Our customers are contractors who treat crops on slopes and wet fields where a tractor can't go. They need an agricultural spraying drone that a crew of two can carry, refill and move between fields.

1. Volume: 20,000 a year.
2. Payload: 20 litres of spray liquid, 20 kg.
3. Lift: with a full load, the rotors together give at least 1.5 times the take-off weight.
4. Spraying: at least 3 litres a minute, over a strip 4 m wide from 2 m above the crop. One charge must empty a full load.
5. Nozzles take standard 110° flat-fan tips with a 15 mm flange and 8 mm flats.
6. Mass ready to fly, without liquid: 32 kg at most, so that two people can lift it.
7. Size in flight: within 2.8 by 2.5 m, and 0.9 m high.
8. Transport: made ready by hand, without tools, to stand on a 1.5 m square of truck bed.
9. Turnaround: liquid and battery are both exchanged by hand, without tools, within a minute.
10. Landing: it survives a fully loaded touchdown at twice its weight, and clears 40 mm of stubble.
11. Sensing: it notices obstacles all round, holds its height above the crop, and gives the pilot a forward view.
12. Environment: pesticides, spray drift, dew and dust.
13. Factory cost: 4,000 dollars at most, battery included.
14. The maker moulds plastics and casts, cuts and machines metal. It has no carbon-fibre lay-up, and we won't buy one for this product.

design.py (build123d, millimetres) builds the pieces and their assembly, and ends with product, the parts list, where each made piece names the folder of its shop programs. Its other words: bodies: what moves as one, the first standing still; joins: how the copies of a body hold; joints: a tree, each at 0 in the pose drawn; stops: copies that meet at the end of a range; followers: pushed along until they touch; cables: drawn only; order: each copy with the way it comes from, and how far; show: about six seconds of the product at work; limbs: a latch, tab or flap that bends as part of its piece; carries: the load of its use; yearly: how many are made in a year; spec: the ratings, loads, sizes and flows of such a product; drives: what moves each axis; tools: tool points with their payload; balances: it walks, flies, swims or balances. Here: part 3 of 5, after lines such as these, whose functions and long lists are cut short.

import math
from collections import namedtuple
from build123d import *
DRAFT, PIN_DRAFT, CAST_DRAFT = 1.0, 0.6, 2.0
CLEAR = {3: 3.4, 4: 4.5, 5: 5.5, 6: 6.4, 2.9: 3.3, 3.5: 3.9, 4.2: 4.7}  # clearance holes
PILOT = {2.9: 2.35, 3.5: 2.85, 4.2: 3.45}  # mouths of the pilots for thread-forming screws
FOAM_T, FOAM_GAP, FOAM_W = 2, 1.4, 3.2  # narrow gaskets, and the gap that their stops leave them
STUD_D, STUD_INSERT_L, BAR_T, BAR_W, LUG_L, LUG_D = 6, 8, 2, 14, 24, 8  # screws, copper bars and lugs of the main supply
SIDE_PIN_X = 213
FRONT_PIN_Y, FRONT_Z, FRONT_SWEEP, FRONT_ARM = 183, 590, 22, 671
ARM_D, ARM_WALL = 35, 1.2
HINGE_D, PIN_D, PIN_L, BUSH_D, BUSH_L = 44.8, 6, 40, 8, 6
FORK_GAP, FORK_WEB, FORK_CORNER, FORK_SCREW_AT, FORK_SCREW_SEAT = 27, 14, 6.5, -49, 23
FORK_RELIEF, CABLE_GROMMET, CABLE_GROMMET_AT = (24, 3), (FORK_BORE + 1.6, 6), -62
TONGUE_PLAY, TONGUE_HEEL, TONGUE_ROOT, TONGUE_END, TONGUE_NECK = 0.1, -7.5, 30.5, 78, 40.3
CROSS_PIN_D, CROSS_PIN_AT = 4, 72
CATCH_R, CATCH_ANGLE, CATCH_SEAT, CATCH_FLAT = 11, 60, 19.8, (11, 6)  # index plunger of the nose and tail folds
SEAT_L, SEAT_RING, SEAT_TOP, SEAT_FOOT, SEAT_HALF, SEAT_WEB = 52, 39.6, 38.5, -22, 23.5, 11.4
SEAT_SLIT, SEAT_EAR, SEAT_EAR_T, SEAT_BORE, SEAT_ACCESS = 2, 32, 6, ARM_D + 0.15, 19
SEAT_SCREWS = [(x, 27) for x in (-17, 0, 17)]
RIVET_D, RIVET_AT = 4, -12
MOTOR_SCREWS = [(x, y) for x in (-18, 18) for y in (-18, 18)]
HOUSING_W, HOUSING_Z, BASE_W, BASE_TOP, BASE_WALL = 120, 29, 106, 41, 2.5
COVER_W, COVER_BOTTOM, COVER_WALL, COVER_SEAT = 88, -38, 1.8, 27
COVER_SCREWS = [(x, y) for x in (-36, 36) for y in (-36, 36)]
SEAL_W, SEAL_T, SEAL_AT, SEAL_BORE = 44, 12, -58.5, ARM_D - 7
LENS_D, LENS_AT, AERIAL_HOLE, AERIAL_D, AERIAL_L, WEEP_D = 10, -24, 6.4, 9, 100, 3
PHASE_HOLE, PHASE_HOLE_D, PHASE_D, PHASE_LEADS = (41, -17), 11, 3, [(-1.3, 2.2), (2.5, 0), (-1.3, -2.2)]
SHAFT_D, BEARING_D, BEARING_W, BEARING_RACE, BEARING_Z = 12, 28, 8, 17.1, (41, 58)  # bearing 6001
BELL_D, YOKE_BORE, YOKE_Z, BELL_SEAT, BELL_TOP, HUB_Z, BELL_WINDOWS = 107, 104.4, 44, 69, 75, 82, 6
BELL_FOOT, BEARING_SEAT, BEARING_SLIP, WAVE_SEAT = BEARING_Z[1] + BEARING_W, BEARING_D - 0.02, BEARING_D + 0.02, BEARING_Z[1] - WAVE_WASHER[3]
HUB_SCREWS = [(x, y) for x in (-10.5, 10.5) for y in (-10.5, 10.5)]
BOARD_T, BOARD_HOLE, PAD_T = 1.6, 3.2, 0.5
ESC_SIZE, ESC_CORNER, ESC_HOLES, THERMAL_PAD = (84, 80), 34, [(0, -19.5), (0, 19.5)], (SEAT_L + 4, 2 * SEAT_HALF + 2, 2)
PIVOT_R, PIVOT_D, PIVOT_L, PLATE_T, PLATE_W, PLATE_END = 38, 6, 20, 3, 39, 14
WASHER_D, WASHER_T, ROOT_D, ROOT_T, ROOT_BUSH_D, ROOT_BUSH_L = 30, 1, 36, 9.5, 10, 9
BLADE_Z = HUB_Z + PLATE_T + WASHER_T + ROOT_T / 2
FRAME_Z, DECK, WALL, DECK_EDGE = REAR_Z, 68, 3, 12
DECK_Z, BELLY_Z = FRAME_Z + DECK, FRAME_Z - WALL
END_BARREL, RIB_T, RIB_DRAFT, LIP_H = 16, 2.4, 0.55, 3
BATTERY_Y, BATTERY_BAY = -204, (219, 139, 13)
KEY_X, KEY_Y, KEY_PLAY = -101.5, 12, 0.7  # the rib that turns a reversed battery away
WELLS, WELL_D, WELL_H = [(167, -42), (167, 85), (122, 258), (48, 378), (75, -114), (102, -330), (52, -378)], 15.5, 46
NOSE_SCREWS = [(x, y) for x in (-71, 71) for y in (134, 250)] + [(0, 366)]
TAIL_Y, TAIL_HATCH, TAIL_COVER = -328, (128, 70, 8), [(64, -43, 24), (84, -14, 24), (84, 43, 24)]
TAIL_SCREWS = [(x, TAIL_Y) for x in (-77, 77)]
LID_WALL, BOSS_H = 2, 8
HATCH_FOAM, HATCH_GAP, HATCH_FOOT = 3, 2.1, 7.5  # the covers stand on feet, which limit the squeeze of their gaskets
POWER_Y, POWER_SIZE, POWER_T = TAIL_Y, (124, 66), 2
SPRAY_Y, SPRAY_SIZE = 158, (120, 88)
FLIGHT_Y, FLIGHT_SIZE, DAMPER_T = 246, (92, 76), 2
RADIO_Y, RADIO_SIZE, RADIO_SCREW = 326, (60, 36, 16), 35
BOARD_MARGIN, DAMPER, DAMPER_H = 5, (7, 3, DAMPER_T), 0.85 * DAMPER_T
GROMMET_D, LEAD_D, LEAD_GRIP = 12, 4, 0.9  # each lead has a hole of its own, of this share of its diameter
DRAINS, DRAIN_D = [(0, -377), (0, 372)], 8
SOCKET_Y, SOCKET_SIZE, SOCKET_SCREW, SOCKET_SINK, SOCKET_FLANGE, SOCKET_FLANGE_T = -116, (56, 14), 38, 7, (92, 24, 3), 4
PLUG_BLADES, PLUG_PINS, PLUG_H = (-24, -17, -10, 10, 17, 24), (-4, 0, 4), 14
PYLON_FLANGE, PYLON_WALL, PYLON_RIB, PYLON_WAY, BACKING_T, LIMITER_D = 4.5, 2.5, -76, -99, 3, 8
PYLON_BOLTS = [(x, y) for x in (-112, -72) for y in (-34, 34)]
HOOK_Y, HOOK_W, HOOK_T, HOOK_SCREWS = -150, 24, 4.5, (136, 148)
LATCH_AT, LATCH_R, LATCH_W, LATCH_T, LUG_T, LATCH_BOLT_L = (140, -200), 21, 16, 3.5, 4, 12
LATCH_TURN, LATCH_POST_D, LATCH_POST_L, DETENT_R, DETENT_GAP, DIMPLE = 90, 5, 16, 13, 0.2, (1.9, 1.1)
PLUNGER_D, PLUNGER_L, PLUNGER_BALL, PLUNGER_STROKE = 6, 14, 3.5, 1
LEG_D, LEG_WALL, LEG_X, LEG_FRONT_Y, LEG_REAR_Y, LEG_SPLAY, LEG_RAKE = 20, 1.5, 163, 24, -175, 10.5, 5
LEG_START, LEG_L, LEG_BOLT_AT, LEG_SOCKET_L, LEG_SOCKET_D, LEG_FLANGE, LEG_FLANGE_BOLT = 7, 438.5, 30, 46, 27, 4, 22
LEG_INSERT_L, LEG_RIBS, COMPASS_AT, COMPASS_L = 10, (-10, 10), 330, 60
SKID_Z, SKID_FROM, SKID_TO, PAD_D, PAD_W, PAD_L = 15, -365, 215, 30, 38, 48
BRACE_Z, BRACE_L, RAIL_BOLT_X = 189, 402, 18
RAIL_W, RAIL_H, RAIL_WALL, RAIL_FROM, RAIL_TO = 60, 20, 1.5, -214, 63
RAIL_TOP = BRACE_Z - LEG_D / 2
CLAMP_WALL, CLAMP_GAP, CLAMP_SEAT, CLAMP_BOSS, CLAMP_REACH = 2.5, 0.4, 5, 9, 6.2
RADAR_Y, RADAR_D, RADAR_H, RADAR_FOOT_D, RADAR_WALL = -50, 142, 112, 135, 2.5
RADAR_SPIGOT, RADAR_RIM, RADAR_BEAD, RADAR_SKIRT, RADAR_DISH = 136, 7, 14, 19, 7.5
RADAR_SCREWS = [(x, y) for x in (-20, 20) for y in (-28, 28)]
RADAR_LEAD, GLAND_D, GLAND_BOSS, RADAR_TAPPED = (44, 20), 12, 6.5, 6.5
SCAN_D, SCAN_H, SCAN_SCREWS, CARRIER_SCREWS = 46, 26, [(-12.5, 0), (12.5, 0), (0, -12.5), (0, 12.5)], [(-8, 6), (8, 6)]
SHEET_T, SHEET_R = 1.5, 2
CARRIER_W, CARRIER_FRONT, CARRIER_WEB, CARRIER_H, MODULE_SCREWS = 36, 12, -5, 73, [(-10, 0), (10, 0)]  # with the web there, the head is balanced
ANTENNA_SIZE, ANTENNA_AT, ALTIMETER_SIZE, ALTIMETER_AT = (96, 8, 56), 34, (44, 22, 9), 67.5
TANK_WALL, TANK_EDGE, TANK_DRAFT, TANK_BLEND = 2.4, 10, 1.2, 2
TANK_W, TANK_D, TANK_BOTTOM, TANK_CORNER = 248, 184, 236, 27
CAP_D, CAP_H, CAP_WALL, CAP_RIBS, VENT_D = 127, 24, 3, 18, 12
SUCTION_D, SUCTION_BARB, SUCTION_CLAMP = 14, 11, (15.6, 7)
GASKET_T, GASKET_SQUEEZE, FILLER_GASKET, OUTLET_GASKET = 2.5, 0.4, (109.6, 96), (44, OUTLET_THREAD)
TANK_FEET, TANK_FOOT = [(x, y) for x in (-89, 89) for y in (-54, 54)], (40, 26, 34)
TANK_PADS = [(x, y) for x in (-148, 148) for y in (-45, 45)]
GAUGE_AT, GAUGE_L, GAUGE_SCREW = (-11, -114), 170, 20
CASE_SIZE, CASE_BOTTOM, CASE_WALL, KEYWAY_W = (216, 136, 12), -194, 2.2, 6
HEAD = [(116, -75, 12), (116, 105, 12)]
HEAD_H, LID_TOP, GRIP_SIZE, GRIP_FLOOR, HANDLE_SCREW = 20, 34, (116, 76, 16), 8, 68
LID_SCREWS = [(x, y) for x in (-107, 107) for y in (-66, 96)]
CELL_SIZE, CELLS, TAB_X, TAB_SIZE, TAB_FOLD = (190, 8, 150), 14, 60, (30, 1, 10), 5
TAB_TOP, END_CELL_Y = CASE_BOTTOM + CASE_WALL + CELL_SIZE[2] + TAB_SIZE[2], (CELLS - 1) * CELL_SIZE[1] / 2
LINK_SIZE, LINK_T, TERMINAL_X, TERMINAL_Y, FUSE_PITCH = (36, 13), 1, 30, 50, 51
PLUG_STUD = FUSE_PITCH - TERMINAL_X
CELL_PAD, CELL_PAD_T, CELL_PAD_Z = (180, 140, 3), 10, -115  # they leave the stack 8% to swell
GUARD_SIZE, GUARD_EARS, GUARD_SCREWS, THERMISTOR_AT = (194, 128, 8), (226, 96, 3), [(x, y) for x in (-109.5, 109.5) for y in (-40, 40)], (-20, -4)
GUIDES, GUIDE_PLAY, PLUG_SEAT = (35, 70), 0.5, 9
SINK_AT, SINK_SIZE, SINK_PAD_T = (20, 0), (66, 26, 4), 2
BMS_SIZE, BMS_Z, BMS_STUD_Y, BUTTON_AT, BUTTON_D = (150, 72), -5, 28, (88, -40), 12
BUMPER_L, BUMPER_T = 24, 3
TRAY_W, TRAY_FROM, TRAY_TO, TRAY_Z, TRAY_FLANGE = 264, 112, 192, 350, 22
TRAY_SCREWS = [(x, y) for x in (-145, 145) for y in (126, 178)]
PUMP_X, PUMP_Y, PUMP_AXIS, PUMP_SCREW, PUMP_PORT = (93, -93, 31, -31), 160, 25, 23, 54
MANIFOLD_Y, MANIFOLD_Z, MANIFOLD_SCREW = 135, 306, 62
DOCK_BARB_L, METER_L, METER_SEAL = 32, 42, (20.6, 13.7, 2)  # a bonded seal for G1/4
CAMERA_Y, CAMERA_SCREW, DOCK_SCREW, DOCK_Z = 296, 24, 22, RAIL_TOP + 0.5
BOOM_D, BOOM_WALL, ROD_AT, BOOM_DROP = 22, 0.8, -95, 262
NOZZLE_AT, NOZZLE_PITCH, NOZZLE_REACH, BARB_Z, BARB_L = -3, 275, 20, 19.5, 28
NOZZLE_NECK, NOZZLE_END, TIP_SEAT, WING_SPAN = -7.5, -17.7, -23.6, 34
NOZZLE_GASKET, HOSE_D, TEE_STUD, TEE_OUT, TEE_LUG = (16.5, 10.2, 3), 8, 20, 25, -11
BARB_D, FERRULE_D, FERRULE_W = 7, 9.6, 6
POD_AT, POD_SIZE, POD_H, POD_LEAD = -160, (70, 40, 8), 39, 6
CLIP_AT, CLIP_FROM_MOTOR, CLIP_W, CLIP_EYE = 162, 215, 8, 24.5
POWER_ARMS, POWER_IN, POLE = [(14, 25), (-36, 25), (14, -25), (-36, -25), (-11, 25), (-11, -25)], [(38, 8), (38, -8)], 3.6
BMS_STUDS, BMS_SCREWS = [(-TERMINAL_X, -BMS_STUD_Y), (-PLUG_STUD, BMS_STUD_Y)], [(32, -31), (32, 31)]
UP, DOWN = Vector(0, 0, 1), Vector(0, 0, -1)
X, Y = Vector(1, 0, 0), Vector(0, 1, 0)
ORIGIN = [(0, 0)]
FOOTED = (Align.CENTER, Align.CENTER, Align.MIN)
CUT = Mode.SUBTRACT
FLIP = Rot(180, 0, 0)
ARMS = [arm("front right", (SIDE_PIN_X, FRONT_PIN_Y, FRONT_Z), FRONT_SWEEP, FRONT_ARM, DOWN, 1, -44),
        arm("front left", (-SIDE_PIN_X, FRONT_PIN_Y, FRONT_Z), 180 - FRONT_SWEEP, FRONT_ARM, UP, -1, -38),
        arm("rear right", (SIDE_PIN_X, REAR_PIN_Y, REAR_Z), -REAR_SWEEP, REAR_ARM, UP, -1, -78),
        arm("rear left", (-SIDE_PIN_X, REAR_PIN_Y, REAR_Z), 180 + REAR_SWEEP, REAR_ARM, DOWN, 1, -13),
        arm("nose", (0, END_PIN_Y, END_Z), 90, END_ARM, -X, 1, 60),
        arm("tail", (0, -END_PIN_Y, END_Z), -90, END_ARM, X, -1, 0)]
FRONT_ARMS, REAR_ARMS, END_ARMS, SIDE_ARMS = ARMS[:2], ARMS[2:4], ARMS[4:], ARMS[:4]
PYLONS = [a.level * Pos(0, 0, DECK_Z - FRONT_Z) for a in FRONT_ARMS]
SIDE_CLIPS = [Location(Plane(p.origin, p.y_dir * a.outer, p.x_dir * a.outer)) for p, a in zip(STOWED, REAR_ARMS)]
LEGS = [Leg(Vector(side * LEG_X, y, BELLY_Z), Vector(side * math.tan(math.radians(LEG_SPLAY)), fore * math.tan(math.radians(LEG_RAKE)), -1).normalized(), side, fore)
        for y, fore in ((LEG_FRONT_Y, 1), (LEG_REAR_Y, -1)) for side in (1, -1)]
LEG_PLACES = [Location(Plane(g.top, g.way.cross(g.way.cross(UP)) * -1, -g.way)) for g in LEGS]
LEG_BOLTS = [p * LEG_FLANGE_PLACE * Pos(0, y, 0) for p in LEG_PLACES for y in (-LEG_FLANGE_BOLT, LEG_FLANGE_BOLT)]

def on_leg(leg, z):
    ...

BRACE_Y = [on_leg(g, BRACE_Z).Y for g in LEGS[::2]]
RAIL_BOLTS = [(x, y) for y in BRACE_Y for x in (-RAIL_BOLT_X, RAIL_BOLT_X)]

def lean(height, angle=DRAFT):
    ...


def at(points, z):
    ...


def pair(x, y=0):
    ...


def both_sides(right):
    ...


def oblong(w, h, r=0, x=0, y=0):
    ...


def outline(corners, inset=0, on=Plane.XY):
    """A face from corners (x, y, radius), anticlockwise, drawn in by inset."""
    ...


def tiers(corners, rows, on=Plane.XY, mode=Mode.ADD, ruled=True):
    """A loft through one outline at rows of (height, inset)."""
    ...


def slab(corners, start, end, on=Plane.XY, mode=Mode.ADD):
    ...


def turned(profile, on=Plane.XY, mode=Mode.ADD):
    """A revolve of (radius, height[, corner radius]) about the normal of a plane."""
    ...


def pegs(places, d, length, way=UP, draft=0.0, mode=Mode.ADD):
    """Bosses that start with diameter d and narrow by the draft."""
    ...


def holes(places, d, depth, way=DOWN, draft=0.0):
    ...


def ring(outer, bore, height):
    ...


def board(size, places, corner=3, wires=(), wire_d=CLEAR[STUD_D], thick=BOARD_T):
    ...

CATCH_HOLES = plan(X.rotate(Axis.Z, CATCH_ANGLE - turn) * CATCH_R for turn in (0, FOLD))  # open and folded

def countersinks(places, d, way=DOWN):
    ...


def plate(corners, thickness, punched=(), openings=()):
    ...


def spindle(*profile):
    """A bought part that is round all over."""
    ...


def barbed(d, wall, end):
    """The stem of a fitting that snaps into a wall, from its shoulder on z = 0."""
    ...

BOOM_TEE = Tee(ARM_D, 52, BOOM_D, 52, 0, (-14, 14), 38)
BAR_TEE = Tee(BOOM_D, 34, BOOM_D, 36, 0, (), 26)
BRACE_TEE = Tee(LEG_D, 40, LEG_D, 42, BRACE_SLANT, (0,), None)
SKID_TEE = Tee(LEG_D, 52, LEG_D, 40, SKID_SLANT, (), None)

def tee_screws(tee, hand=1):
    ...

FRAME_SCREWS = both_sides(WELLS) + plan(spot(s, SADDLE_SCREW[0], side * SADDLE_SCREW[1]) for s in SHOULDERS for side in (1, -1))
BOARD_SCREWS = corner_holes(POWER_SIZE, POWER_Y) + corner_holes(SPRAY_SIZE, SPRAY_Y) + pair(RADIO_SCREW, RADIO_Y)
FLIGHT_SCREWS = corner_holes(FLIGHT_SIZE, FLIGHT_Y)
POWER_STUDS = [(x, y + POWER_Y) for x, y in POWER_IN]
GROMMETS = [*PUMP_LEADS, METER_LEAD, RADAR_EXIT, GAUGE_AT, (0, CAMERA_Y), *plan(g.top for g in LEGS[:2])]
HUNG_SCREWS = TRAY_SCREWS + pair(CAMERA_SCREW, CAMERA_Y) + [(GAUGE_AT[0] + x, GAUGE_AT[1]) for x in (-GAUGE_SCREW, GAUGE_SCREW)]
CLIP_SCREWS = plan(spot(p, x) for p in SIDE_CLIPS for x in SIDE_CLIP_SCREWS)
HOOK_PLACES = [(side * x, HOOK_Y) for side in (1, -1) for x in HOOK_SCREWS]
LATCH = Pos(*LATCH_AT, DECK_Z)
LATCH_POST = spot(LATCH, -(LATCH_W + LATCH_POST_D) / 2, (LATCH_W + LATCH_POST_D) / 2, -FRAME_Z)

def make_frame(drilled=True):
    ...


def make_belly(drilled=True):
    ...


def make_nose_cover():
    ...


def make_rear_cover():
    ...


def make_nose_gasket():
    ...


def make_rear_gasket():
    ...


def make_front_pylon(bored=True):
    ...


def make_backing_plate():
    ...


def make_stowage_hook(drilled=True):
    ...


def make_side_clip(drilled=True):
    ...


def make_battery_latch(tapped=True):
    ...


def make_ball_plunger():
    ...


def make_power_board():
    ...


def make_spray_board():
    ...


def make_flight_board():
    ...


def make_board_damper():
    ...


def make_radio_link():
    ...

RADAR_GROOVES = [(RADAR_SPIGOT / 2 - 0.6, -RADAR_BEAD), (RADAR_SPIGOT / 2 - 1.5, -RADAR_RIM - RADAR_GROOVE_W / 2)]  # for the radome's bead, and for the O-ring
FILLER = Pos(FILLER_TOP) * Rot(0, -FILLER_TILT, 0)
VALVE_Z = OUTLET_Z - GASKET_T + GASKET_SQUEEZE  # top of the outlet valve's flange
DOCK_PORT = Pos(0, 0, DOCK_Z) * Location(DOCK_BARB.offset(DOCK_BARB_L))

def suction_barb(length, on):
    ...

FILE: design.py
def make_level_gauge():
    with BuildPart() as gauge:
        slab(oblong(2 * GAUGE_SCREW + 14, 26, 4, y=3), -3, 0)
        slab(oblong(24, 16, 3, y=12), -GAUGE_L, -3)
        holes(at(pair(GAUGE_SCREW), 0), CLEAR[4.2], 3)
        holes([(0, 0, 0)], GROMMET_D + 2, 2)
    return gauge.part


PUMP_SCREWS = [(x + dx, PUMP_Y) for x in PUMP_X for dx in (-PUMP_SCREW, PUMP_SCREW)]
TRAY_H = BELLY_Z - TRAY_Z


def make_pump_tray():
    half, outer = TRAY_W / 2, SHEET_R + SHEET_T
    side = [(half, 0, outer), (half, TRAY_H - SHEET_T, SHEET_R), (half + TRAY_FLANGE, TRAY_H - SHEET_T), (half + TRAY_FLANGE, TRAY_H),
            (half - SHEET_T, TRAY_H, outer), (half - SHEET_T, SHEET_T, SHEET_R)]
    with BuildPart() as tray:
        slab(both_sides(side), -TRAY_TO, -TRAY_FROM, Plane.XZ)
        holes(at(TRAY_SCREWS, TRAY_H), CLEAR[4.2], SHEET_T)
        holes(at(PUMP_SCREWS + pair(MANIFOLD_SCREW, MANIFOLD_Y), SHEET_T), CLEAR[4], SHEET_T)
    return tray.part


PUMP_SHAFT = Plane((0, 0, PUMP_AXIS), X, Y)


def make_pump():
    with BuildPart() as pump:
        slab(oblong(2 * PUMP_SCREW + 10, 22, 4), 0, 9)
        turned([(0, -46), (20, -46, 3), (20, 16), (22, 18), (22, 34), (0, 34)], PUMP_SHAFT)
        slab(oblong(46, 46, 7), 34, 68, PUMP_SHAFT)  # diaphragm head with its two check valves
        pegs([PUMP_SHAFT.from_local_coords((x, y, 68)) for x, y, _ in oblong(34, 34)], 6, 2, Y)
        pegs([(0, PUMP_PORT, PUMP_AXIS - 37)], BARB_D, 74)
        holes([(0, PUMP_PORT, PUMP_AXIS + 37)], 4, 74)
        holes([(0, -46, PUMP_AXIS)], 16.1, 60, Y)
        holes(at(pair(PUMP_SCREW), 0), 4, 8, UP)
    return pump.part


def make_pump_rotor():
    with BuildPart() as rotor:
        turned([(0, -48), (2.5, -48), (2.5, -45), (8, -45), (8, 13.95), (0, 13.95)], PUMP_SHAFT)
    return rotor.part


def make_manifold():
    rise = TRAY_Z - MANIFOLD_Z
    with BuildPart() as manifold:
        pegs([(-max(PUMP_X) - 10, 0, 0)], 18, 2 * max(PUMP_X) + 20, X)
        pegs([(x, 0, 0) for x in PUMP_X], BARB_D, 26, Y)
        pegs(at(pair(MANIFOLD_SCREW), 0), 10, rise)
        pegs([(0, 0, 0)], 17.6, 20, DOWN)
        pegs([(0, 0, -20)], METER_SEAL[0] + 1, 10)
        holes([(-max(PUMP_X) - 6, 0, 0)], 10, 2 * max(PUMP_X) + 12, X)
        holes([(x, 0, 0) for x in PUMP_X], 4, 26, Y)
        holes([(0, 0, 0)], 8, 20)
        holes([(0, 0, -20)], 13.16, 10, UP)  # G1/4
        holes(at(pair(MANIFOLD_SCREW), rise), 4, 9)
    return manifold.part


def make_flow_meter():
    with BuildPart() as meter:
        slab(oblong(44, 32, 5), -26, 0)
        pegs([(0, 0, 0)], 13.16, 10)  # G1/4
        suction_barb(METER_L, Plane(FLIP))
        holes([(0, 0, 10)], 7.5, METER_L + 10)
    return meter.part


# ---------------------------------------------------------------- battery

CASE_TAPER = lean(CASE_BOTTOM, 0.7)
PLUG_Y, LUG_Y = SOCKET_Y - BATTERY_Y, LATCH_AT[1] - BATTERY_Y
CASE_RIM, GUARD_FLOOR, GUARD_TOP = HEAD_H - FOAM_GAP, TAB_TOP - CASE_WALL, PLUG_SEAT + 3
LINKS = [(TAB_X * (-1) ** k, (k - CELLS / 2) * CELL_SIZE[1]) for k in range(1, CELLS)]  # the cells face left and right by turns
END_TABS = [(TAB_X, -END_CELL_Y), (TAB_X, END_CELL_Y)]
LOW_STUDS = [(TERMINAL_X, -TERMINAL_Y), (TERMINAL_X, TERMINAL_Y), (-PLUG_STUD, TERMINAL_Y)]  # minus, and both ends of the fuse
HIGH_STUDS, BOARD_POSTS = [[(-x, y) for x, y in places] for places in (BMS_STUDS, BMS_SCREWS)]  # the board lies face down


def keyway(wall=0.0):
    tiers(oblong(20, KEYWAY_W, 1, KEY_X + KEY_PLAY - 10, KEY_Y), [(CASE_BOTTOM, -wall - lean(CASE_BOTTOM, RIB_DRAFT)), (wall, -wall)], mode=CUT)


def make_battery_case():
    head, seats = both_sides(HEAD), pair(SOCKET_SCREW, PLUG_Y) + GUARD_SCREWS
    with BuildPart() as case:
        tiers(oblong(*CASE_SIZE), [(CASE_BOTTOM, CASE_TAPER), (0, 0)])
        fillet(case.edges().group_by(Axis.Z)[0], 3)
        for k, place in ((k, side * place) for k, place in enumerate(GUIDES) for side in (1, -1)):  # ribs that lead the plug's blades into the socket
            span, across = BATTERY_BAY[k] - 2 * GUIDE_PLAY, Plane.XY.rotated((0, 0, 90 * k))
            loft([outline(oblong(length, thick, y=place), on=across.offset(z)) for z, length, thick in
                  ((-DECK - 2, CASE_SIZE[k] - 3, 1), (8 - DECK, span, 1.2), (0, span + 2 * lean(DECK), 2.4))], ruled=True)
        keyway()
        tiers(head, [(0, -lean(HEAD_H, PIN_DRAFT)), (CASE_RIM, 0)])
        tiers(oblong(20, 30, 3, HEAD[0][0], LUG_Y), [(0, 0), (LUG_T - 0.2, 0.1)])  # the latch turns over this lug
        with BuildPart(mode=CUT):
            tiers(oblong(*CASE_SIZE), [(CASE_BOTTOM + CASE_WALL, CASE_TAPER + CASE_WALL), (CASE_WALL, CASE_WALL)])
            keyway(CASE_WALL)
        tiers(head, [(CASE_WALL, lean(HEAD_H, PIN_DRAFT) + CASE_WALL), (CASE_RIM, CASE_WALL)], mode=CUT)
        pegs(at(LID_SCREWS, 1), 6.6, HEAD_H - 1, UP, PIN_DRAFT)  # these limit the squeeze of the lid's gasket
        holes(at(LID_SCREWS, HEAD_H), PILOT[2.9], HEAD_H - CASE_WALL, DOWN, PIN_DRAFT)
        pegs(at(seats, 1), 6.6, PLUG_SEAT - 1, UP, DRAFT)
        holes(at(seats, PLUG_SEAT), PILOT[2.9], 7.3, DOWN, PIN_DRAFT)
        slab(oblong(SOCKET_SIZE[0] + 0.4, SOCKET_SIZE[1] + 0.4, 2, y=PLUG_Y), 0, CASE_WALL, mode=CUT)
    return case.part


def make_battery_lid():
    """Die-cast: it takes the 10 W of the pack's switch out into the downwash."""
    head, grip, under = both_sides(HEAD), oblong(*GRIP_SIZE), LID_TOP - CASE_WALL
    sink, sole, taper = oblong(*SINK_SIZE, *SINK_AT), BMS_Z + 0.8 * SINK_PAD_T, lean(LID_TOP - HEAD_H, 1.5)
    with BuildPart() as lid:
        tiers(head, [(HEAD_H, 0), (LID_TOP, taper)])
        fillet(lid.edges().group_by(Axis.Z)[-1], 3)
        with BuildPart(mode=CUT):
            tiers(head, [(HEAD_H, CASE_WALL), (under, CASE_WALL + taper)])
            for x, y in LID_SCREWS:
                tiers(oblong(24, 24, 7, x + math.copysign(5, x), y + math.copysign(5, y)), [(HEAD_H, 0), (LID_TOP, -0.5)], mode=CUT)
        tiers(grip, [(GRIP_FLOOR - CASE_WALL, 2 - CASE_WALL), (under, -CASE_WALL)])  # room for the fingers under the handle
        tiers(grip, [(GRIP_FLOOR, 2), (LID_TOP, 0)], mode=CUT)
        tiers(sink, [(sole - 0.7, -1.8), (GRIP_FLOOR - 1, -2.4)])
        tiers(sink, [(sole - 0.7, -0.3), (sole, -0.2)], mode=CUT)  # holds the gap pad
        tiers(sink, [(sole + CASE_WALL, 0.3), (GRIP_FLOOR, -0.2)], mode=CUT)
        holes(at(LID_SCREWS, HEAD_H + CASE_WALL), 9.6, LID_TOP, UP, -CAST_DRAFT)
        holes(at(LID_SCREWS, HEAD_H + CASE_WALL), CLEAR[2.9], CASE_WALL, DOWN, -CAST_DRAFT)
        holes(at(pair(HANDLE_SCREW), LID_TOP), CLEAR[4.2], CASE_WALL, DOWN, -CAST_DRAFT)
        holes(at([BUTTON_AT], under), BUTTON_D + 0.05, CASE_WALL, UP, -CAST_DRAFT)
    return lid.part


def make_battery_handle():
    shape, high = oblong(2 * HANDLE_SCREW + 22, 22, 9), 14
    with BuildPart() as handle:
        tiers(shape, [(0, 0), (high, 0.4)])
        fillet(handle.edges().group_by(Axis.Z)[-1], 4)
        tiers(shape, [(0, 2.6), (high - 2.6, 3)], mode=CUT)
        pegs(at(pair(HANDLE_SCREW), 0), 8.6, high - 2, UP, -DRAFT)
        holes(at(pair(HANDLE_SCREW), 0), PILOT[4.2], high - 2.2, UP, PIN_DRAFT)
    return handle.part

def make_battery_bumper():
    """Caps a corner of the case that lies at the origin, with the case toward -x, -y and +z."""
    r, back = CASE_SIZE[2], BUMPER_T - BUMPER_L
    with BuildPart() as bumper:
        slab([(back, back, 5), (BUMPER_T, back, 2.5), (BUMPER_T, BUMPER_T, r + BUMPER_T), (back, BUMPER_T, 2.5)], -BUMPER_T, BUMPER_L - BUMPER_T)
        fillet(bumper.edges().group_by(Axis.Z)[0], 2)
        slab(oblong(4 * r, 4 * r, r, -2 * r, -2 * r), 0, BUMPER_L, mode=CUT)
    return bumper.part


def make_cell():
    with BuildPart() as cell:
        Box(*CELL_SIZE, align=FOOTED)
        with Locations(*at(pair(TAB_X), CELL_SIZE[2])):
            Box(*TAB_SIZE, align=FOOTED)  # tabs
            with Locations((0, 0, TAB_SIZE[2] - TAB_SIZE[1])):
                Box(TAB_SIZE[0], TAB_FOLD, TAB_SIZE[1], align=FOOTED)  # their ends, folded flat
    return cell.part


CELL_LINK = (oblong(*LINK_SIZE, 1), LINK_T, [])
TERMINAL_REACH = TAB_X + LINK_SIZE[0] / 2 - TERMINAL_X
CELL_TERMINAL = ([(-8, -8, 2), (8, -8, 2), (8, -1, 2), (TERMINAL_REACH, -1, 2), (TERMINAL_REACH, 11, 2), (-8, 11, 2)], BAR_T, [(ORIGIN, CLEAR[STUD_D])])
LID_GASKET = (both_sides(HEAD), FOAM_T, [], [both_sides([(x - FOAM_W, y - math.copysign(FOAM_W, y), r - FOAM_W) for x, y, r in HEAD])])
CONNECTOR_GASKET = (oblong(SOCKET_SIZE[0] + 8, SOCKET_SIZE[1] + 8, 6), FOAM_T, [], [oblong(*SOCKET_SIZE, 2)])

# Each copper bar: from hole to hole, its rise, and where it rises
Bar = namedtuple("Bar", "run rise step")
MINUS_BAR = Bar(TERMINAL_Y - BMS_STUD_Y, BMS_Z - TAB_TOP - BAR_T, 9.5)
RETURN_BAR = Bar(PLUG_Y - BMS_STUD_Y, PLUG_H - BMS_Z, 22)
PLUS_BAR = Bar(PLUG_Y - TERMINAL_Y, PLUG_H - TAB_TOP, 9.5)


def make_cell_guard():
    """A tray over the pouches. It parts the links, and carries terminals, fuse and board, so that no tab does."""
    size, top, under = oblong(*GUARD_SIZE), GUARD_TOP, BMS_Z - BOARD_T
    with BuildPart() as guard:
        tiers(size, [(GUARD_FLOOR, 0), (top, -lean(top - GUARD_FLOOR))])
        tiers(oblong(*GUARD_EARS), [(PLUG_SEAT, 0.1), (top, 0)])
        tiers(size, [(TAB_TOP, CASE_WALL), (top, CASE_WALL - lean(top - GUARD_FLOOR))], mode=CUT)
        for places, span in ((LINKS, LINK_SIZE[1]), (END_TABS, TAB_FOLD)):
            for place in places:
                tiers(oblong(TAB_SIZE[0] + 1.5, span + 0.8, 0.5, *place), [(GUARD_FLOOR, -0.2), (TAB_TOP, 0)], mode=CUT)
        for x, y in LINKS:  # a barrier stands across from each link, between two others
            tiers(oblong(LINK_SIZE[0] + 2, 1.4, 0, -x, y), [(TAB_TOP, 0), (TAB_TOP + 4, 0.1)])
        pegs(at(LOW_STUDS, GUARD_FLOOR), STUD_D + 6, TAB_SIZE[2] - CASE_WALL - 0.2, DOWN, DRAFT)
        pegs(at(HIGH_STUDS, under), STUD_D + 6, under - TAB_TOP, DOWN, -DRAFT)
        pegs(at(BOARD_POSTS, under), 6.6, under - TAB_TOP, DOWN, -DRAFT)
        holes(at(LOW_STUDS, TAB_TOP) + at(HIGH_STUDS, under), STUD_D + 1, STUD_INSERT_L + 0.3)  # for M6 heat-set inserts
        holes(at(HIGH_STUDS, GUARD_FLOOR), STUD_D + 2, under - TAB_TOP - STUD_INSERT_L - 0.3, UP, DRAFT)
        holes(at(BOARD_POSTS, under), PILOT[2.9], 9, DOWN, PIN_DRAFT)
        holes(at(BOARD_POSTS, GUARD_FLOOR), 3.6, under - TAB_TOP - 9, UP, DRAFT)
        holes(at(GUARD_SCREWS, top), CLEAR[2.9], 3, DOWN, -DRAFT)
        holes(at([THERMISTOR_AT], TAB_TOP), 6, CASE_WALL, DOWN, -DRAFT)
    return guard.part


def copper_bar(bar):
    start, end, outer = -BAR_W / 2, bar.run + BAR_W / 2, SHEET_R + BAR_T
    with BuildPart() as piece:
        slab([(start, 0), (bar.step + BAR_T, 0, outer), (bar.step + BAR_T, bar.rise, SHEET_R), (end, bar.rise), (end, bar.rise + BAR_T),
              (bar.step, bar.rise + BAR_T, outer), (bar.step, BAR_T, SHEET_R), (start, BAR_T)], -BAR_W / 2, BAR_W / 2, Plane.YZ)
        holes([(0, 0, 0), (0, bar.run, bar.rise)], CLEAR[STUD_D], BAR_T, UP)
    return piece.part


def make_minus_bar():
    return copper_bar(MINUS_BAR)


def make_return_bar():
    return copper_bar(RETURN_BAR)


def make_plus_bar():
    return copper_bar(PLUS_BAR)


def make_lid_gasket():
    return plate(*LID_GASKET)


def make_connector_gasket():
    return plate(*CONNECTOR_GASKET)


def make_cell_link():
    return plate(*CELL_LINK)


def make_cell_terminal():
    return plate(*CELL_TERMINAL)


def make_cell_pad():
    return plate(oblong(*CELL_PAD), CELL_PAD_T)


def make_gap_pad():
    return plate(oblong(*SINK_SIZE), SINK_PAD_T)


def make_main_fuse():
    with BuildPart() as fuse:
        slab(oblong(FUSE_PITCH + 16, BAR_W, 2), 0, BAR_T)
        slab(oblong(29, 19, 1), -1.8, 8.9)
        holes(at(pair(FUSE_PITCH / 2), BAR_T), CLEAR[STUD_D], BAR_T)
    return fuse.part


def make_cable_lug():
    with BuildPart() as lug:
        slab(oblong(21, 12, 5, 4.5), 0, BAR_T)
        pegs([(LUG_L, 0, LUG_D / 2 + 0.2)], LUG_D, 12, -X)
        holes([(0, 0, BAR_T)], CLEAR[STUD_D], BAR_T)
    return lug.part


def make_battery_board():
    return board(BMS_SIZE, BMS_SCREWS, wires=BMS_STUDS)


def make_battery_plug():
    with BuildPart() as plug:
        slab(oblong(*SOCKET_SIZE, 2), 0, PLUG_H)
        slab(CONNECTOR_GASKET[0], CASE_WALL + FOAM_GAP, PLUG_SEAT)
        slab(oblong(2 * SOCKET_SCREW + 12, SOCKET_SIZE[1] - 2, 4), PLUG_SEAT, PLUG_SEAT + 3)
        holes(at(pair(SOCKET_SCREW), PLUG_SEAT), CLEAR[2.9], 3, UP)
        holes(at(pair(PLUG_STUD), PLUG_H), STUD_D, 10)
        for x in PLUG_BLADES:
            loft([outline(oblong(w, h, 0, x), on=Plane.XY.offset(z)) for z, w, h in ((-16, 0.8, 6), (-13, 2, 9), (0, 2, 9))], ruled=True)
        pegs([(x, 0, 0) for x in PLUG_PINS], 1.5, 8, DOWN)  # CAN, which meets last
    return plug.part


def make_battery_socket():
    with BuildPart() as socket:
        slab(oblong(*SOCKET_FLANGE), -SOCKET_SINK, SOCKET_FLANGE_T - SOCKET_SINK)
        slab(CONNECTOR_GASKET[0], -SOCKET_SINK, FOAM_GAP - SOCKET_SINK, mode=CUT)
        slab(oblong(*SOCKET_SIZE, 2), -24, -0.5)
        for x in PLUG_BLADES:  # each mouth gathers a blade that comes 1.8 aside
            tiers(oblong(2.05, 9.4, 0, x), [(-18, 0), (-3.5, 0), (-0.5, -1.2)], mode=CUT)
        holes([(x, 0, 0) for x in PLUG_PINS], 1.55, 10)
        countersinks([(x, 0, -0.5) for x in PLUG_PINS], 1.55)
        holes(at(pair(SOCKET_SCREW), 0), CLEAR[3.5], 20)
    return socket.part


def make_power_button():
    return spindle((0, -16), *barbed(BUTTON_D, CASE_WALL, -16)[::-1], (7.5, 0), (7, 1.5), (4.5, 1.5), (4.5, 2.5), (0, 2.5))


def make_pod_module():
    with BuildPart() as module:
        slab(oblong(25, 25, 2), -4, 0)
        slab(oblong(44, 28, 2), -9, -4)
    return module.part


# ---------------------------------------------------------------- standard parts

def cap_screw(d, length):
    head, key = {3: (5.5, 2.5), 4: (7, 3), 5: (8.5, 4), 6: (10, 5)}[d]
    with BuildPart() as screw:
        turned([(0, -length), (0.38 * d, -length), (d / 2, 0.12 * d - length), (d / 2, 0), (head / 2, 0), (head / 2, 0.9 * d), (head / 2 - 0.1 * d, d), (0, d)])
        with BuildSketch(Plane.XY.offset(d)):
            RegularPolygon(key / 2, 6, major_radius=False)
        extrude(amount=-0.55 * d, mode=CUT)
    return screw.part


def tapping_screw(d, length):
    head, high = 0.95 * d, 0.83 * d
    with BuildPart() as screw:
        turned([(0, -length), (0.1 * d, -length), (d / 2, 0.8 * d - length), (d / 2, 0), (head, 0), (head, 0.48 * d), (0.62 * d, high), (0, high)])
        with BuildSketch(Plane.XY.offset(high)):
            Rectangle(d, 0.22 * d)
            Rectangle(0.22 * d, d)
        extrude(amount=-0.45 * d, mode=CUT)
    return screw.part


def shoulder_screw(length):
    """ISO 7379, 6 mm with an M5 end; its head bears on z = 0."""
    with BuildPart() as screw:
        turned([(0, -length - 9.5), (2, -length - 9.5), (2.5, -length - 9), (2.5, -length), (PIVOT_D / 2, -length), (PIVOT_D / 2, 0), (5, 0), (5, 4.1), (4.6, 4.5), (0, 4.5)])
        with BuildSketch(Plane.XY.offset(4.5)):
            RegularPolygon(1.5, 6, major_radius=False)
        extrude(amount=-2.4, mode=CUT)
    return screw.part


def lock_nut(d):
    flats, body, high = {4: (7, 3.2, 5), 5: (8, 4.7, 6.2)}[d]
    with BuildPart() as nut:
        with BuildSketch():
            RegularPolygon(flats / 2, 6, major_radius=False)
        extrude(amount=body)
        pegs([(0, 0, body)], flats - 0.5, high - body, UP, 17)
        holes([(0, 0, high)], d, high)
    return nut.part


def insert(d, length):
    return spindle((d / 2, -length), (d / 2 + 0.5, -length), (d / 2 + 0.5, 0), (d / 2, 0))


def dowel(d, length=PIN_L):
    return spindle((0, 0), (0.4 * d, 0), (d / 2, 0.1 * d), (d / 2, length - 0.1 * d), (0.4 * d, length), (0, length))


RIVET_NUT_D = 4  # thread
RIVET_NUT_BODY = 5.9  # body diameter
RIVET_NUT_HEAD = 6.9  # head diameter
RIVET_NUT_HT = 0.5  # head thickness
RIVET_NUT_L = 10.5  # whole length before setting
RIVET_NUT_TL = 4.5  # threaded length, at the far end
RIVET_NUT_NECK = 4.7  # bore of the thin-walled neck


def make_rivet_nut_nut():
    with BuildPart() as nut:
        Cylinder(RIVET_NUT_HEAD / 2, RIVET_NUT_HT, align=(Align.CENTER, Align.CENTER, Align.MIN))
        Cylinder(RIVET_NUT_BODY / 2, RIVET_NUT_L - RIVET_NUT_HT, align=(Align.CENTER, Align.CENTER, Align.MAX))
        chamfer(nut.faces().sort_by(Axis.Z)[0].edges(), 0.4)
        with Locations((0, 0, (RIVET_NUT_HT - RIVET_NUT_L) / 2 - 0.3)):
            with PolarLocations(RIVET_NUT_BODY / 2, 24):  # straight knurl
                Box(0.3, 0.06 * RIVET_NUT_BODY, RIVET_NUT_L - RIVET_NUT_HT - 0.6, mode=Mode.SUBTRACT)
        Cylinder(RIVET_NUT_D / 2, 3 * RIVET_NUT_L, mode=Mode.SUBTRACT)
        with Locations((0, 0, RIVET_NUT_HT - RIVET_NUT_L + RIVET_NUT_TL)):  # the neck that folds
            Cylinder(RIVET_NUT_NECK / 2, RIVET_NUT_L, align=(Align.CENTER, Align.CENTER, Align.MIN), mode=Mode.SUBTRACT)
    return nut.part


def make_rivet():
    return spindle((1, -7), (RIVET_D / 2, -7), (RIVET_D / 2, 0), (RIVET_D, 0), (2.6, 1.2), (1, 1.2))


# ---------------------------------------------------------------- where each copy goes

def spread(places, *steps):
    return [place * step for place in places for step in steps]


def down_at(points, z):
    """Screws driven down, with their heads on z."""
    return [Pos(x, y, z) for x, y in points]


def up_at(points, z):
    return [Pos(x, y, z) * FLIP for x, y in points]


def tee_place(origin, run, branch):
    return Location(Plane(origin, run, run.cross(branch)))


HERE, ALONG, OTHER_HALF, HALF_TURN = Location(), Rot(0, 90, 0), Rot(0, 180, 0), Rot(0, 0, 180)
HINGES, MOTORS, ROTORS, BOOMS = [a.hinge for a in ARMS], [a.motor for a in ARMS], [a.rotor for a in ARMS], [a.motor for a in SIDE_ARMS]
PIVOTS = [Pos(PIVOT_R, 0, 0), HALF_TURN * Pos(PIVOT_R, 0, 0)]
TOP_PLATE_Z = BLADE_Z + ROOT_T / 2 + WASHER_T
ESC = Pos(0, 0, SEAT_FOOT - PAD_T) * FLIP
BOOM_CLAMPS = spread(spread(BOOMS, Pos(ROD_AT, 0, 0) * Rot(-90, 0, 0)), HERE, OTHER_HALF)
BAR_CLAMPS = spread(spread(BOOMS, Pos(ROD_AT, 0, -BOOM_DROP) * Rot(90, 0, 0)), HERE, OTHER_HALF)
TEE_HALVES = [2 * k + (a.outer > 0) for k, a in enumerate(SIDE_ARMS)]
HOSE_TEES = [BAR_CLAMPS[k] * Pos(0, BARB_Z, TEE_OUT) for k in TEE_HALVES]
NOZZLES = spread(BOOMS, Pos(NOZZLE_AT, 0, -BOOM_DROP) * HALF_TURN, Pos(NOZZLE_AT - NOZZLE_PITCH, 0, -BOOM_DROP))
BRACE_TEES = [tee_place(on_leg(g, BRACE_Z), -g.way, X * -g.side) for g in LEGS]
SKID_TEES = [tee_place(on_leg(g, SKID_Z), Y * -g.fore, -g.way) for g in LEGS]
SKIDS = [Pos(on_leg(g, SKID_Z).X, 0, SKID_Z) * Rot(0, 0, 90) for g in LEGS[:2]]
LEG_BOLT_SEAT = (LEG_SOCKET_D - 0.4) / 2 + lean(LEG_SOCKET_L - LEG_BOLT_AT + 3, PIN_DRAFT)
RADAR = Pos(0, RADAR_Y, RAIL_TOP - RAIL_H)
SCANNER = RADAR * Pos(0, 0, -RADAR_DISH)
CARRIER = SCANNER * Pos(0, 0, -SCAN_H)
BATTERY = Pos(0, BATTERY_Y, DECK_Z)
POWER_BOARD, SPRAY_BOARD = Pos(0, POWER_Y, FRAME_Z + BOSS_H), Pos(0, SPRAY_Y, FRAME_Z + BOSS_H)
FLIGHT_BOARD, BATTERY_BOARD = Pos(0, FLIGHT_Y, FRAME_Z + BOSS_H + DAMPER_H), BATTERY * Pos(0, 0, BMS_Z) * OTHER_HALF
PUMPS = [Pos(x, PUMP_Y, TRAY_Z + SHEET_T) for x in PUMP_X]
MANIFOLD = Pos(0, MANIFOLD_Y, MANIFOLD_Z)
METER = MANIFOLD * Pos(0, 0, -20 - METER_SEAL[2])
RADIO = Pos(0, RADIO_Y, FRAME_Z + BOSS_H)
POWER_LUGS = spread([POWER_BOARD], *down_at(POWER_IN, POWER_T))
CATCHES = spread(HINGES[4:], Pos(*CATCH_HOLES[0], CATCH_SEAT))
DETENT = LATCH * Pos(DETENT_R, 0, DETENT_GAP)
FOLD_GROMMETS = [a.level * Location(Plane.YZ.offset(CABLE_GROMMET_AT)) for a in ARMS]
CASE_CORNERS = oblong(CASE_SIZE[0] - 2 * CASE_TAPER, CASE_SIZE[1] - 2 * CASE_TAPER)

PLACES = {
    "Frame": [Pos(0, 0, FRAME_Z)],
    "Belly": [Pos(0, 0, FRAME_Z)],
    "Frame screw": up_at(FRAME_SCREWS, FRAME_Z + WELL_H - WALL),
    "Nose cover": [Pos(0, 0, DECK_Z + HATCH_GAP)],
    "Rear cover": [Pos(0, TAIL_Y, DECK_Z + HATCH_GAP)],
    "Nose gasket": [Pos(0, 0, DECK_Z)],
    "Rear gasket": [Pos(0, TAIL_Y, DECK_Z)],
    "Hatch screw": down_at(NOSE_SCREWS + TAIL_SCREWS, DECK_Z + HATCH_GAP + WALL),
    "Front pylon": PYLONS,
    "Backing plate": spread(PYLONS, Pos(0, 0, -WALL - BACKING_T)),
    "Pylon sleeve": spread(PYLONS, *down_at(PYLON_BOLTS, -WALL)),
    "Pylon bolt": spread(PYLONS, *down_at(PYLON_BOLTS, PYLON_FLANGE)),
    "Pylon nut": spread(PYLONS, *up_at(PYLON_BOLTS, -WALL - BACKING_T)),
    "Stowage hook": spread([Pos(SIDE_PIN_X, HOOK_Y, FRONT_Z), Pos(-SIDE_PIN_X, HOOK_Y, FRONT_Z) * HALF_TURN], Rot(90, 0, 0)),
    "Hook screw": down_at(HOOK_PLACES, DECK_Z + HOOK_T),
    "Side clip": SIDE_CLIPS,
    "Battery latch": [LATCH],
    "Latch washer": [LATCH * Pos(0, 0, LATCH_BOLT_L - 0.5)],
    "Latch bolt": [LATCH * Pos(0, 0, LATCH_BOLT_L)],
    "Latch insert": [LATCH],
    "Latch post": [Pos(LATCH_POST) * Pos(0, 0, FRAME_Z - LATCH_POST_L / 2)],
    "Latch plunger": [DETENT],
    "Latch ball": [DETENT * Pos(0, 0, PLUNGER_BALL / 2 - PLUNGER_STROKE)],
    "Connector gasket": [Pos(0, SOCKET_Y, DECK_Z - SOCKET_SINK), BATTERY * Pos(0, PLUG_Y, CASE_WALL)],
    "Battery socket": [Pos(0, SOCKET_Y, DECK_Z)],
    "Socket screw": down_at(pair(SOCKET_SCREW, SOCKET_Y), DECK_Z - SOCKET_SINK + SOCKET_FLANGE_T),
    "Tank pad": down_at(TANK_PADS, DECK_Z),
    "Power board": [POWER_BOARD],
    "Cable lug": POWER_LUGS,
    "Lug screw": spread(POWER_LUGS, Pos(0, 0, BAR_T)),
    "Lug insert": down_at(POWER_STUDS, FRAME_Z + BOSS_H),
    "Radio link": [RADIO],
    "Spray board": [SPRAY_BOARD],
    "Flight board": [FLIGHT_BOARD],
    "Board damper": down_at(FLIGHT_SCREWS, FRAME_Z + BOSS_H) + down_at(FLIGHT_SCREWS, FRAME_Z + BOSS_H + DAMPER_H + BOARD_T),
    "Board screw": down_at(BOARD_SCREWS[:4], FRAME_Z + BOSS_H + POWER_T) + down_at(BOARD_SCREWS[4:], FRAME_Z + BOSS_H + BOARD_T),
    "Damper screw": down_at(FLIGHT_SCREWS, FRAME_Z + BOSS_H + 2 * DAMPER_H + BOARD_T),
    "Grommet": down_at(GROMMETS, FRAME_Z),
    "Hull drain": down_at(DRAINS, BELLY_Z),
    "Camera": [Pos(0, CAMERA_Y, BELLY_Z)],
    "Level gauge": [Pos(*GAUGE_AT, BELLY_Z)],
    "Belly screw": up_at(TRAY_SCREWS, BELLY_Z - SHEET_T) + up_at(HUNG_SCREWS[len(TRAY_SCREWS):], BELLY_Z - 3) + up_at(CLIP_SCREWS, BELLY_Z - HOOK_T),

    "Hinge fork": HINGES[:4],
    "End fork": HINGES[4:],
    "Index plunger": CATCHES,
    "Index pin": CATCHES,
    "Fork screw": spread(HINGES[:2] + HINGES[4:], Pos(FORK_SCREW_AT, 0, FORK_SCREW_SEAT), FLIP * Pos(FORK_SCREW_AT, 0, FORK_SCREW_SEAT))
    + [a.level * FLIP * Pos(FORK_SCREW_AT, 0, FORK_SCREW_SEAT) for a in REAR_ARMS],
    "Front cable grommet": FOLD_GROMMETS[:2],
    "Cable grommet": FOLD_GROMMETS[2:],
    "Hinge pin": spread(HINGES, Pos(0, 0, -PIN_L / 2)),
    "Hinge tongue": HINGES,
    "Hinge bush": spread(spread(HINGES, HERE, FLIP), Pos(0, 0, (FORK_GAP - TONGUE_PLAY) / 2 - BUSH_L - 0.1)),
    "Cross pin": spread(HINGES, Pos(CROSS_PIN_AT, 0, -PIN_L / 2)),
    "Lock sleeve": spread(HINGES, ALONG),
    "Front arm tube": [a.level for a in FRONT_ARMS],
    "Rear arm tube": [a.level for a in REAR_ARMS],
    "Short arm tube": [a.level for a in END_ARMS],
    "Hose clip": [a.level * step * ALONG for a in SIDE_ARMS for step in (Pos(CLIP_AT, 0, 0), Pos(a.length - CLIP_FROM_MOTOR, 0, 0) * Rot(90 * a.outer, 0, 0))],
    "Arm pod": spread(BOOMS, Pos(POD_AT, 0, 0)),
    "Pod grommet": spread(BOOMS, Pos(POD_AT, 0, ARM_D / 2 - 0.2)),
    "Satellite antenna": spread(BOOMS, Pos(POD_AT, 0, POD_H - LID_WALL)),

    "Motor seat": MOTORS,
    "Seat screw": spread(MOTORS, *up_at(SEAT_SCREWS, -SEAT_SLIT / 2 - SEAT_EAR_T)),
    "Seat rivet": spread(MOTORS, Pos(RIVET_AT, -SEAT_RING / 2, 0) * Rot(90, 0, 0)),
    "Motor base": MOTORS,
    "Motor screw": spread(MOTORS, *down_at(MOTOR_SCREWS, BASE_TOP)),
    "Phase grommet": spread(MOTORS, Pos(*PHASE_HOLE, BASE_TOP)),
    "Stator": MOTORS,
    "Bearing outer ring": spread(MOTORS, *[Pos(0, 0, z) for z in BEARING_Z]),
    "Bearing inner ring": spread(MOTORS, *[Pos(0, 0, z) for z in BEARING_Z]),
    "Bearing spring": spread(MOTORS, Pos(0, 0, WAVE_SEAT)),
    "Motor bell": ROTORS,
    "Magnet ring": ROTORS,
    "Motor shaft": ROTORS,
    "Circlip": spread(MOTORS, Pos(0, 0, BEARING_Z[0] - 1.05)),
    "Thermal pad": spread(MOTORS, Pos(0, 0, SEAT_FOOT - PAD_T)),
    "ESC board": spread(MOTORS, ESC),
    "ESC screw": spread(spread(MOTORS, ESC), *down_at(ESC_HOLES, BOARD_T)),
    "Arm seal": spread(MOTORS, Location(Plane.YZ.offset(SEAL_AT))),
    "Cover gasket": spread(MOTORS, Pos(0, 0, HOUSING_Z - FOAM_T)),
    "Motor cover": MOTORS,
    "Cover screw": spread(MOTORS, *up_at(COVER_SCREWS, COVER_SEAT)),
    "Lamp lens": spread(MOTORS, Pos(LENS_AT, 0, COVER_BOTTOM)),
    "Aerial": spread(MOTORS[:2], Pos(0, 0, COVER_BOTTOM)),

    "Hub plate": spread(ROTORS, Pos(0, 0, HUB_Z)),
    "Hub top plate": spread(ROTORS, Pos(0, 0, TOP_PLATE_Z)),
    "Hub screw": spread(ROTORS, *down_at(HUB_SCREWS, HUB_Z + PLATE_T)),
    "Blade CCW": spread(spread([a.rotor for a in ARMS if a.hand > 0], *PIVOTS), Pos(0, 0, BLADE_Z)),
    "Blade CW": spread(spread([a.rotor for a in ARMS if a.hand < 0], *PIVOTS), Pos(0, 0, BLADE_Z)),
    "Blade washer": spread(spread(ROTORS, *PIVOTS), Pos(0, 0, HUB_Z + PLATE_T), Pos(0, 0, TOP_PLATE_Z - WASHER_T)),
    "Blade bush": spread(spread(ROTORS, *PIVOTS), Pos(0, 0, BLADE_Z - ROOT_BUSH_L / 2)),
    "Blade spring": spread(spread(ROTORS, *PIVOTS), Pos(0, 0, TOP_PLATE_Z + PLATE_T)),
    "Blade bolt": spread(spread(ROTORS, *PIVOTS), Pos(0, 0, HUB_Z + PIVOT_L)),
    "Blade nut": spread(spread(ROTORS, *PIVOTS), Pos(0, 0, HUB_Z) * FLIP),

    "Boom clamp": BOOM_CLAMPS,
    "Boom screw": spread(BOOM_CLAMPS, *down_at([p for p in tee_screws(BOOM_TEE) if p[0] > 0], CLAMP_SEAT)),
    "Drop rod": spread(BOOMS, Pos(ROD_AT, 0, 0) * ALONG),
    "Bar clamp": BAR_CLAMPS,
    "Bar screw": spread(BAR_CLAMPS, *down_at(tee_screws(BAR_TEE)[1:], CLAMP_SEAT)),
    "Crossbar": NOZZLES[1::2],
    "Hose tee": HOSE_TEES,
    "Tee screw": spread(HOSE_TEES, Pos(0, TEE_LUG, TEE_STUD - TEE_OUT + 3)),
    "Hose clamp": spread(spread(HOSE_TEES, ALONG, HALF_TURN * ALONG, Rot(-90, 0, 0)), Pos(0, 0, 13)) + spread(NOZZLES, Pos(BARB_L - 9, 0, BARB_Z) * ALONG)
    + spread(PUMPS, Pos(0, PUMP_PORT, PUMP_AXIS + 28)) + spread(PUMPS, Pos(0, PUMP_PORT, PUMP_AXIS - 28) * FLIP) + [MANIFOLD * Pos(x, 17, 0) * Rot(-90, 0, 0) for x in PUMP_X],
    "Nozzle body": NOZZLES,
    "Nozzle gasket": spread(NOZZLES, Pos(0, 0, TIP_SEAT + 3.3)),
    "Drip valve": spread(NOZZLES, Pos(0, 0, TIP_SEAT + 1.8)),
    "Spray tip": spread(NOZZLES, Pos(0, 0, TIP_SEAT)),
    "Nozzle cap": NOZZLES,

    "Leg socket": LEG_PLACES,
    "Flange bolt": spread(LEG_BOLTS, Pos(0, 0, -LEG_FLANGE - 1) * FLIP),
    "Flange washer": spread(LEG_BOLTS, Pos(0, 0, -LEG_FLANGE - 1)),
    "Flange insert": spread(LEG_BOLTS, FLIP),
    "Leg": spread(LEG_PLACES, ALONG),
    "Compass": spread(LEG_PLACES[:2], Pos(0, 0, -COMPASS_AT)),
    "Leg bolt": spread(LEG_PLACES, Pos(LEG_BOLT_SEAT, 0, -LEG_BOLT_AT) * ALONG),
    "Leg nut": spread(LEG_PLACES, HALF_TURN * Pos(LEG_BOLT_SEAT, 0, -LEG_BOLT_AT) * ALONG),
    "Brace": [Pos(0, y, BRACE_Z) for y in BRACE_Y],
    "Brace clamp cap": BRACE_TEES,
    "Brace clamp back": spread(BRACE_TEES, OTHER_HALF),
    "Brace screw": spread(BRACE_TEES, *down_at(tee_screws(BRACE_TEE), CLAMP_SEAT)),
    "Skid": SKIDS,
    "Skid clamp cap": SKID_TEES,
    "Skid clamp back": spread(SKID_TEES, OTHER_HALF),
    "Skid screw": spread(SKID_TEES, *down_at(tee_screws(SKID_TEE), CLAMP_SEAT)),
    "Skid pad": spread(SKIDS, Pos(SKID_TO, 0, 0) * ALONG, Pos(SKID_FROM, 0, 0) * HALF_TURN * ALONG),

    "Radar rail": [Pos(0, 0, RAIL_TOP)],
    "Rail bolt": up_at(RAIL_BOLTS, RAIL_TOP - RAIL_WALL),
    "Rail nut": down_at(RAIL_BOLTS, BRACE_Z + LEG_D / 2),
    "Radar base": [RADAR],
    "Radar screw": spread([RADAR], *down_at(RADAR_SCREWS, RAIL_WALL)),
    "Radar gland": [RADAR * Pos(*RADAR_LEAD)],
    "Radome": [RADAR],
    "Radome seal": [RADAR * Pos(0, 0, RADAR_GROOVES[1][1])],
    "Scan motor stator": [SCANNER],
    "Scan motor rotor": [SCANNER],
    "Sealing washer": spread([SCANNER], *down_at(SCAN_SCREWS, RADAR_WALL)),
    "Scan motor screw": spread([SCANNER], *down_at(SCAN_SCREWS, RADAR_WALL + 0.5)),
    "Antenna carrier": [CARRIER],
    "Radar antenna": [CARRIER * Pos(0, CARRIER_WEB, -ANTENNA_AT)],
    "Height radar": [CARRIER * Pos(0, CARRIER_WEB, -ALTIMETER_AT)],
    "Carrier screw": spread([CARRIER], *up_at(CARRIER_SCREWS, -SHEET_T),
                            *[Pos(x, CARRIER_WEB - SHEET_T, -z) * Rot(90, 0, 0) for x, _ in MODULE_SCREWS for z in (ANTENNA_AT, ALTIMETER_AT)]),

    "Tank dock": [Pos(0, 0, DOCK_Z)],
    "Dock nut": down_at(pair(DOCK_SCREW), RAIL_TOP),
    "Dock screw": down_at(pair(DOCK_SCREW), DOCK_Z + 3),
    "Pump tray": [Pos(0, 0, TRAY_Z)],
    "Pump": PUMPS,
    "Pump rotor": PUMPS,
    "Manifold": [MANIFOLD],
    "Flow meter": [METER],
    "Meter seal": [METER],
    "Suction clamp": spread([DOCK_PORT, METER * FLIP * Pos(0, 0, METER_L)], Pos(0, 0, -6.5 - SUCTION_CLAMP[1])),

    "Pump screw": up_at(PUMP_SCREWS, TRAY_Z) + down_at(pair(MANIFOLD_SCREW, MANIFOLD_Y), TRAY_Z + SHEET_T),

    "Tank": [HERE],
    "Tank foot": [Pos(x, y, TANK_BOTTOM + lean(y, TANK_DRAFT)) * (HERE if y > 0 else HALF_TURN) for x, y in TANK_FEET],
    "Filler neck": [FILLER],
    "Filler cap": [FILLER],
    "Filler gasket": [FILLER * Pos(0, 0, -CAP_WALL - GASKET_T)],
    "Vent": [FILLER],
    "Outlet neck": [HERE],
    "Outlet gasket": [Pos(0, 0, VALVE_Z)],
    "Outlet valve": [Pos(0, 0, VALVE_Z)],

    "Battery case": [BATTERY],
    "Cell": [BATTERY * Pos(0, (k - (CELLS - 1) / 2) * CELL_SIZE[1], CASE_BOTTOM + CASE_WALL) for k in range(CELLS)],
    "Cell guard": [BATTERY],
    "Guard insert": spread([BATTERY], *down_at(LOW_STUDS, TAB_TOP), *down_at(HIGH_STUDS, BMS_Z - BOARD_T)),
    "Cell link": spread([BATTERY], *down_at(LINKS, TAB_TOP)),
    "Cell terminal": spread([BATTERY], Pos(*LOW_STUDS[0], TAB_TOP + BAR_T) * FLIP, Pos(*LOW_STUDS[1], TAB_TOP)),
    "Main fuse": [BATTERY * Pos(TERMINAL_X - FUSE_PITCH / 2, TERMINAL_Y, TAB_TOP + BAR_T)],
    "Minus bar": [BATTERY * Pos(*LOW_STUDS[0], TAB_TOP + BAR_T)],
    "Return bar": [BATTERY * Pos(*HIGH_STUDS[1], BMS_Z)],
    "Plus bar": [BATTERY * Pos(*LOW_STUDS[2], TAB_TOP)],
    "Fuse screw": spread([BATTERY], *down_at(LOW_STUDS[1:], TAB_TOP + 2 * BAR_T)),
    "Terminal screw": spread([BATTERY], *down_at(LOW_STUDS[:1], TAB_TOP + 2 * BAR_T), *down_at(HIGH_STUDS, BMS_Z + BAR_T), *down_at(pair(PLUG_STUD, PLUG_Y), PLUG_H + BAR_T)),
    "Cell pad": spread(spread([BATTERY], HERE, HALF_TURN), Pos(0, -CELLS * CELL_SIZE[1] / 2, CELL_PAD_Z) * Rot(90, 0, 0)),
    "Battery plug": [BATTERY * Pos(0, PLUG_Y, 0)],
    "Lid gasket": [BATTERY * Pos(0, 0, CASE_RIM)],
    "Battery lid": [BATTERY],
    "Battery board": [BATTERY_BOARD],
    "Gap pad": [BATTERY * Pos(*SINK_AT, BMS_Z)],
    "Battery board screw": spread([BATTERY], *down_at(BOARD_POSTS, BMS_Z)),
    "Battery screw": spread([BATTERY], *down_at(pair(SOCKET_SCREW, PLUG_Y) + GUARD_SCREWS, PLUG_SEAT + 3), *down_at(LID_SCREWS, HEAD_H + CASE_WALL + 0.5)),
    "Lid washer": spread([BATTERY], *down_at(LID_SCREWS, HEAD_H + CASE_WALL)),
    "Battery handle": [BATTERY * Pos(0, 0, LID_TOP)],
    "Handle washer": spread([BATTERY], *up_at(pair(HANDLE_SCREW), LID_TOP - CASE_WALL)),
    "Handle screw": spread([BATTERY], *up_at(pair(HANDLE_SCREW), LID_TOP - CASE_WALL - 0.8)),
    "Power button": [BATTERY * Pos(*BUTTON_AT, LID_TOP)],
    "Battery bumper": [BATTERY * Pos(x, y, CASE_BOTTOM) * Rot(0, 0, 90 * (k - 1)) for k, (x, y, _) in enumerate(CASE_CORNERS)]
    + [BATTERY * Pos(side * HEAD[0][0], HEAD[0][1], LID_TOP) * FLIP * Rot(0, 0, 45 - 45 * side) for side in (1, -1)],
}


def placed(name, piece):
    return [place * piece for place in PLACES[name]]


if __name__ == "__main__":
    assembly = Compound(children=[
        *placed("Frame", make_frame()),  # Frame
        *placed("Belly", make_belly()),  # Belly
        *placed("Frame screw", tapping_screw(4.2, 16)),  # Frame screw
        *placed("Nose cover", make_nose_cover()),  # Nose cover
        *placed("Rear cover", make_rear_cover()),  # Rear cover
        *placed("Nose gasket", make_nose_gasket()),  # Nose gasket
        *placed("Rear gasket", make_rear_gasket()),  # Rear gasket
        *placed("Hatch screw", tapping_screw(3.5, 13)),  # Hatch screw
        *placed("Front pylon", make_front_pylon()),  # Front pylon
        *placed("Backing plate", make_backing_plate()),  # Backing plate
        *placed("Pylon sleeve", ring(LIMITER_D, CLEAR[5], WALL)),  # Pylon sleeve
        *placed("Pylon bolt", cap_screw(5, 20)),  # Pylon bolt
        *placed("Pylon nut", lock_nut(5)),  # Pylon nut
        *placed("Stowage hook", make_stowage_hook()),  # Stowage hook
        *placed("Hook screw", tapping_screw(3.5, 13)),  # Hook screw
        *placed("Side clip", make_side_clip()),  # Side clip
        *placed("Battery latch", make_battery_latch()),  # Battery latch
        *placed("Latch washer", ring(12, 6.4, 0.5)),  # Latch washer
        *placed("Latch bolt", shoulder_screw(LATCH_BOLT_L)),  # Latch bolt
        *placed("Latch insert", insert(5, 10)),  # Latch insert
        *placed("Latch post", dowel(LATCH_POST_D, LATCH_POST_L)),  # Latch post
        *placed("Latch plunger", make_ball_plunger()),  # Latch plunger
        *placed("Latch ball", Sphere(PLUNGER_BALL / 2)),  # Latch ball
        *placed("Connector gasket", make_connector_gasket()),  # Connector gasket
        *placed("Battery socket", make_battery_socket()),  # Battery socket
        *placed("Socket screw", tapping_screw(3.5, 13)),  # Socket screw
        *placed("Tank pad", spindle((0, 0), (5, 0), (4.5, 3), (0, 3))),  # Tank pad
        *placed("Power board", make_power_board()),  # Power board
        *placed("Cable lug", make_cable_lug()),  # Cable lug
        *placed("Lug screw", cap_screw(STUD_D, 10)),  # Lug screw
        *placed("Lug insert", insert(STUD_D, STUD_INSERT_L)),  # Lug insert
        *placed("Radio link", make_radio_link()),  # Radio link
        *placed("Spray board", make_spray_board()),  # Spray board
        *placed("Flight board", make_flight_board()),  # Flight board
        *placed("Board damper", make_board_damper()),  # Board damper
        *placed("Board screw", tapping_screw(2.9, 9.5)),  # Board screw
        *placed("Damper screw", tapping_screw(2.9, 13)),  # Damper screw
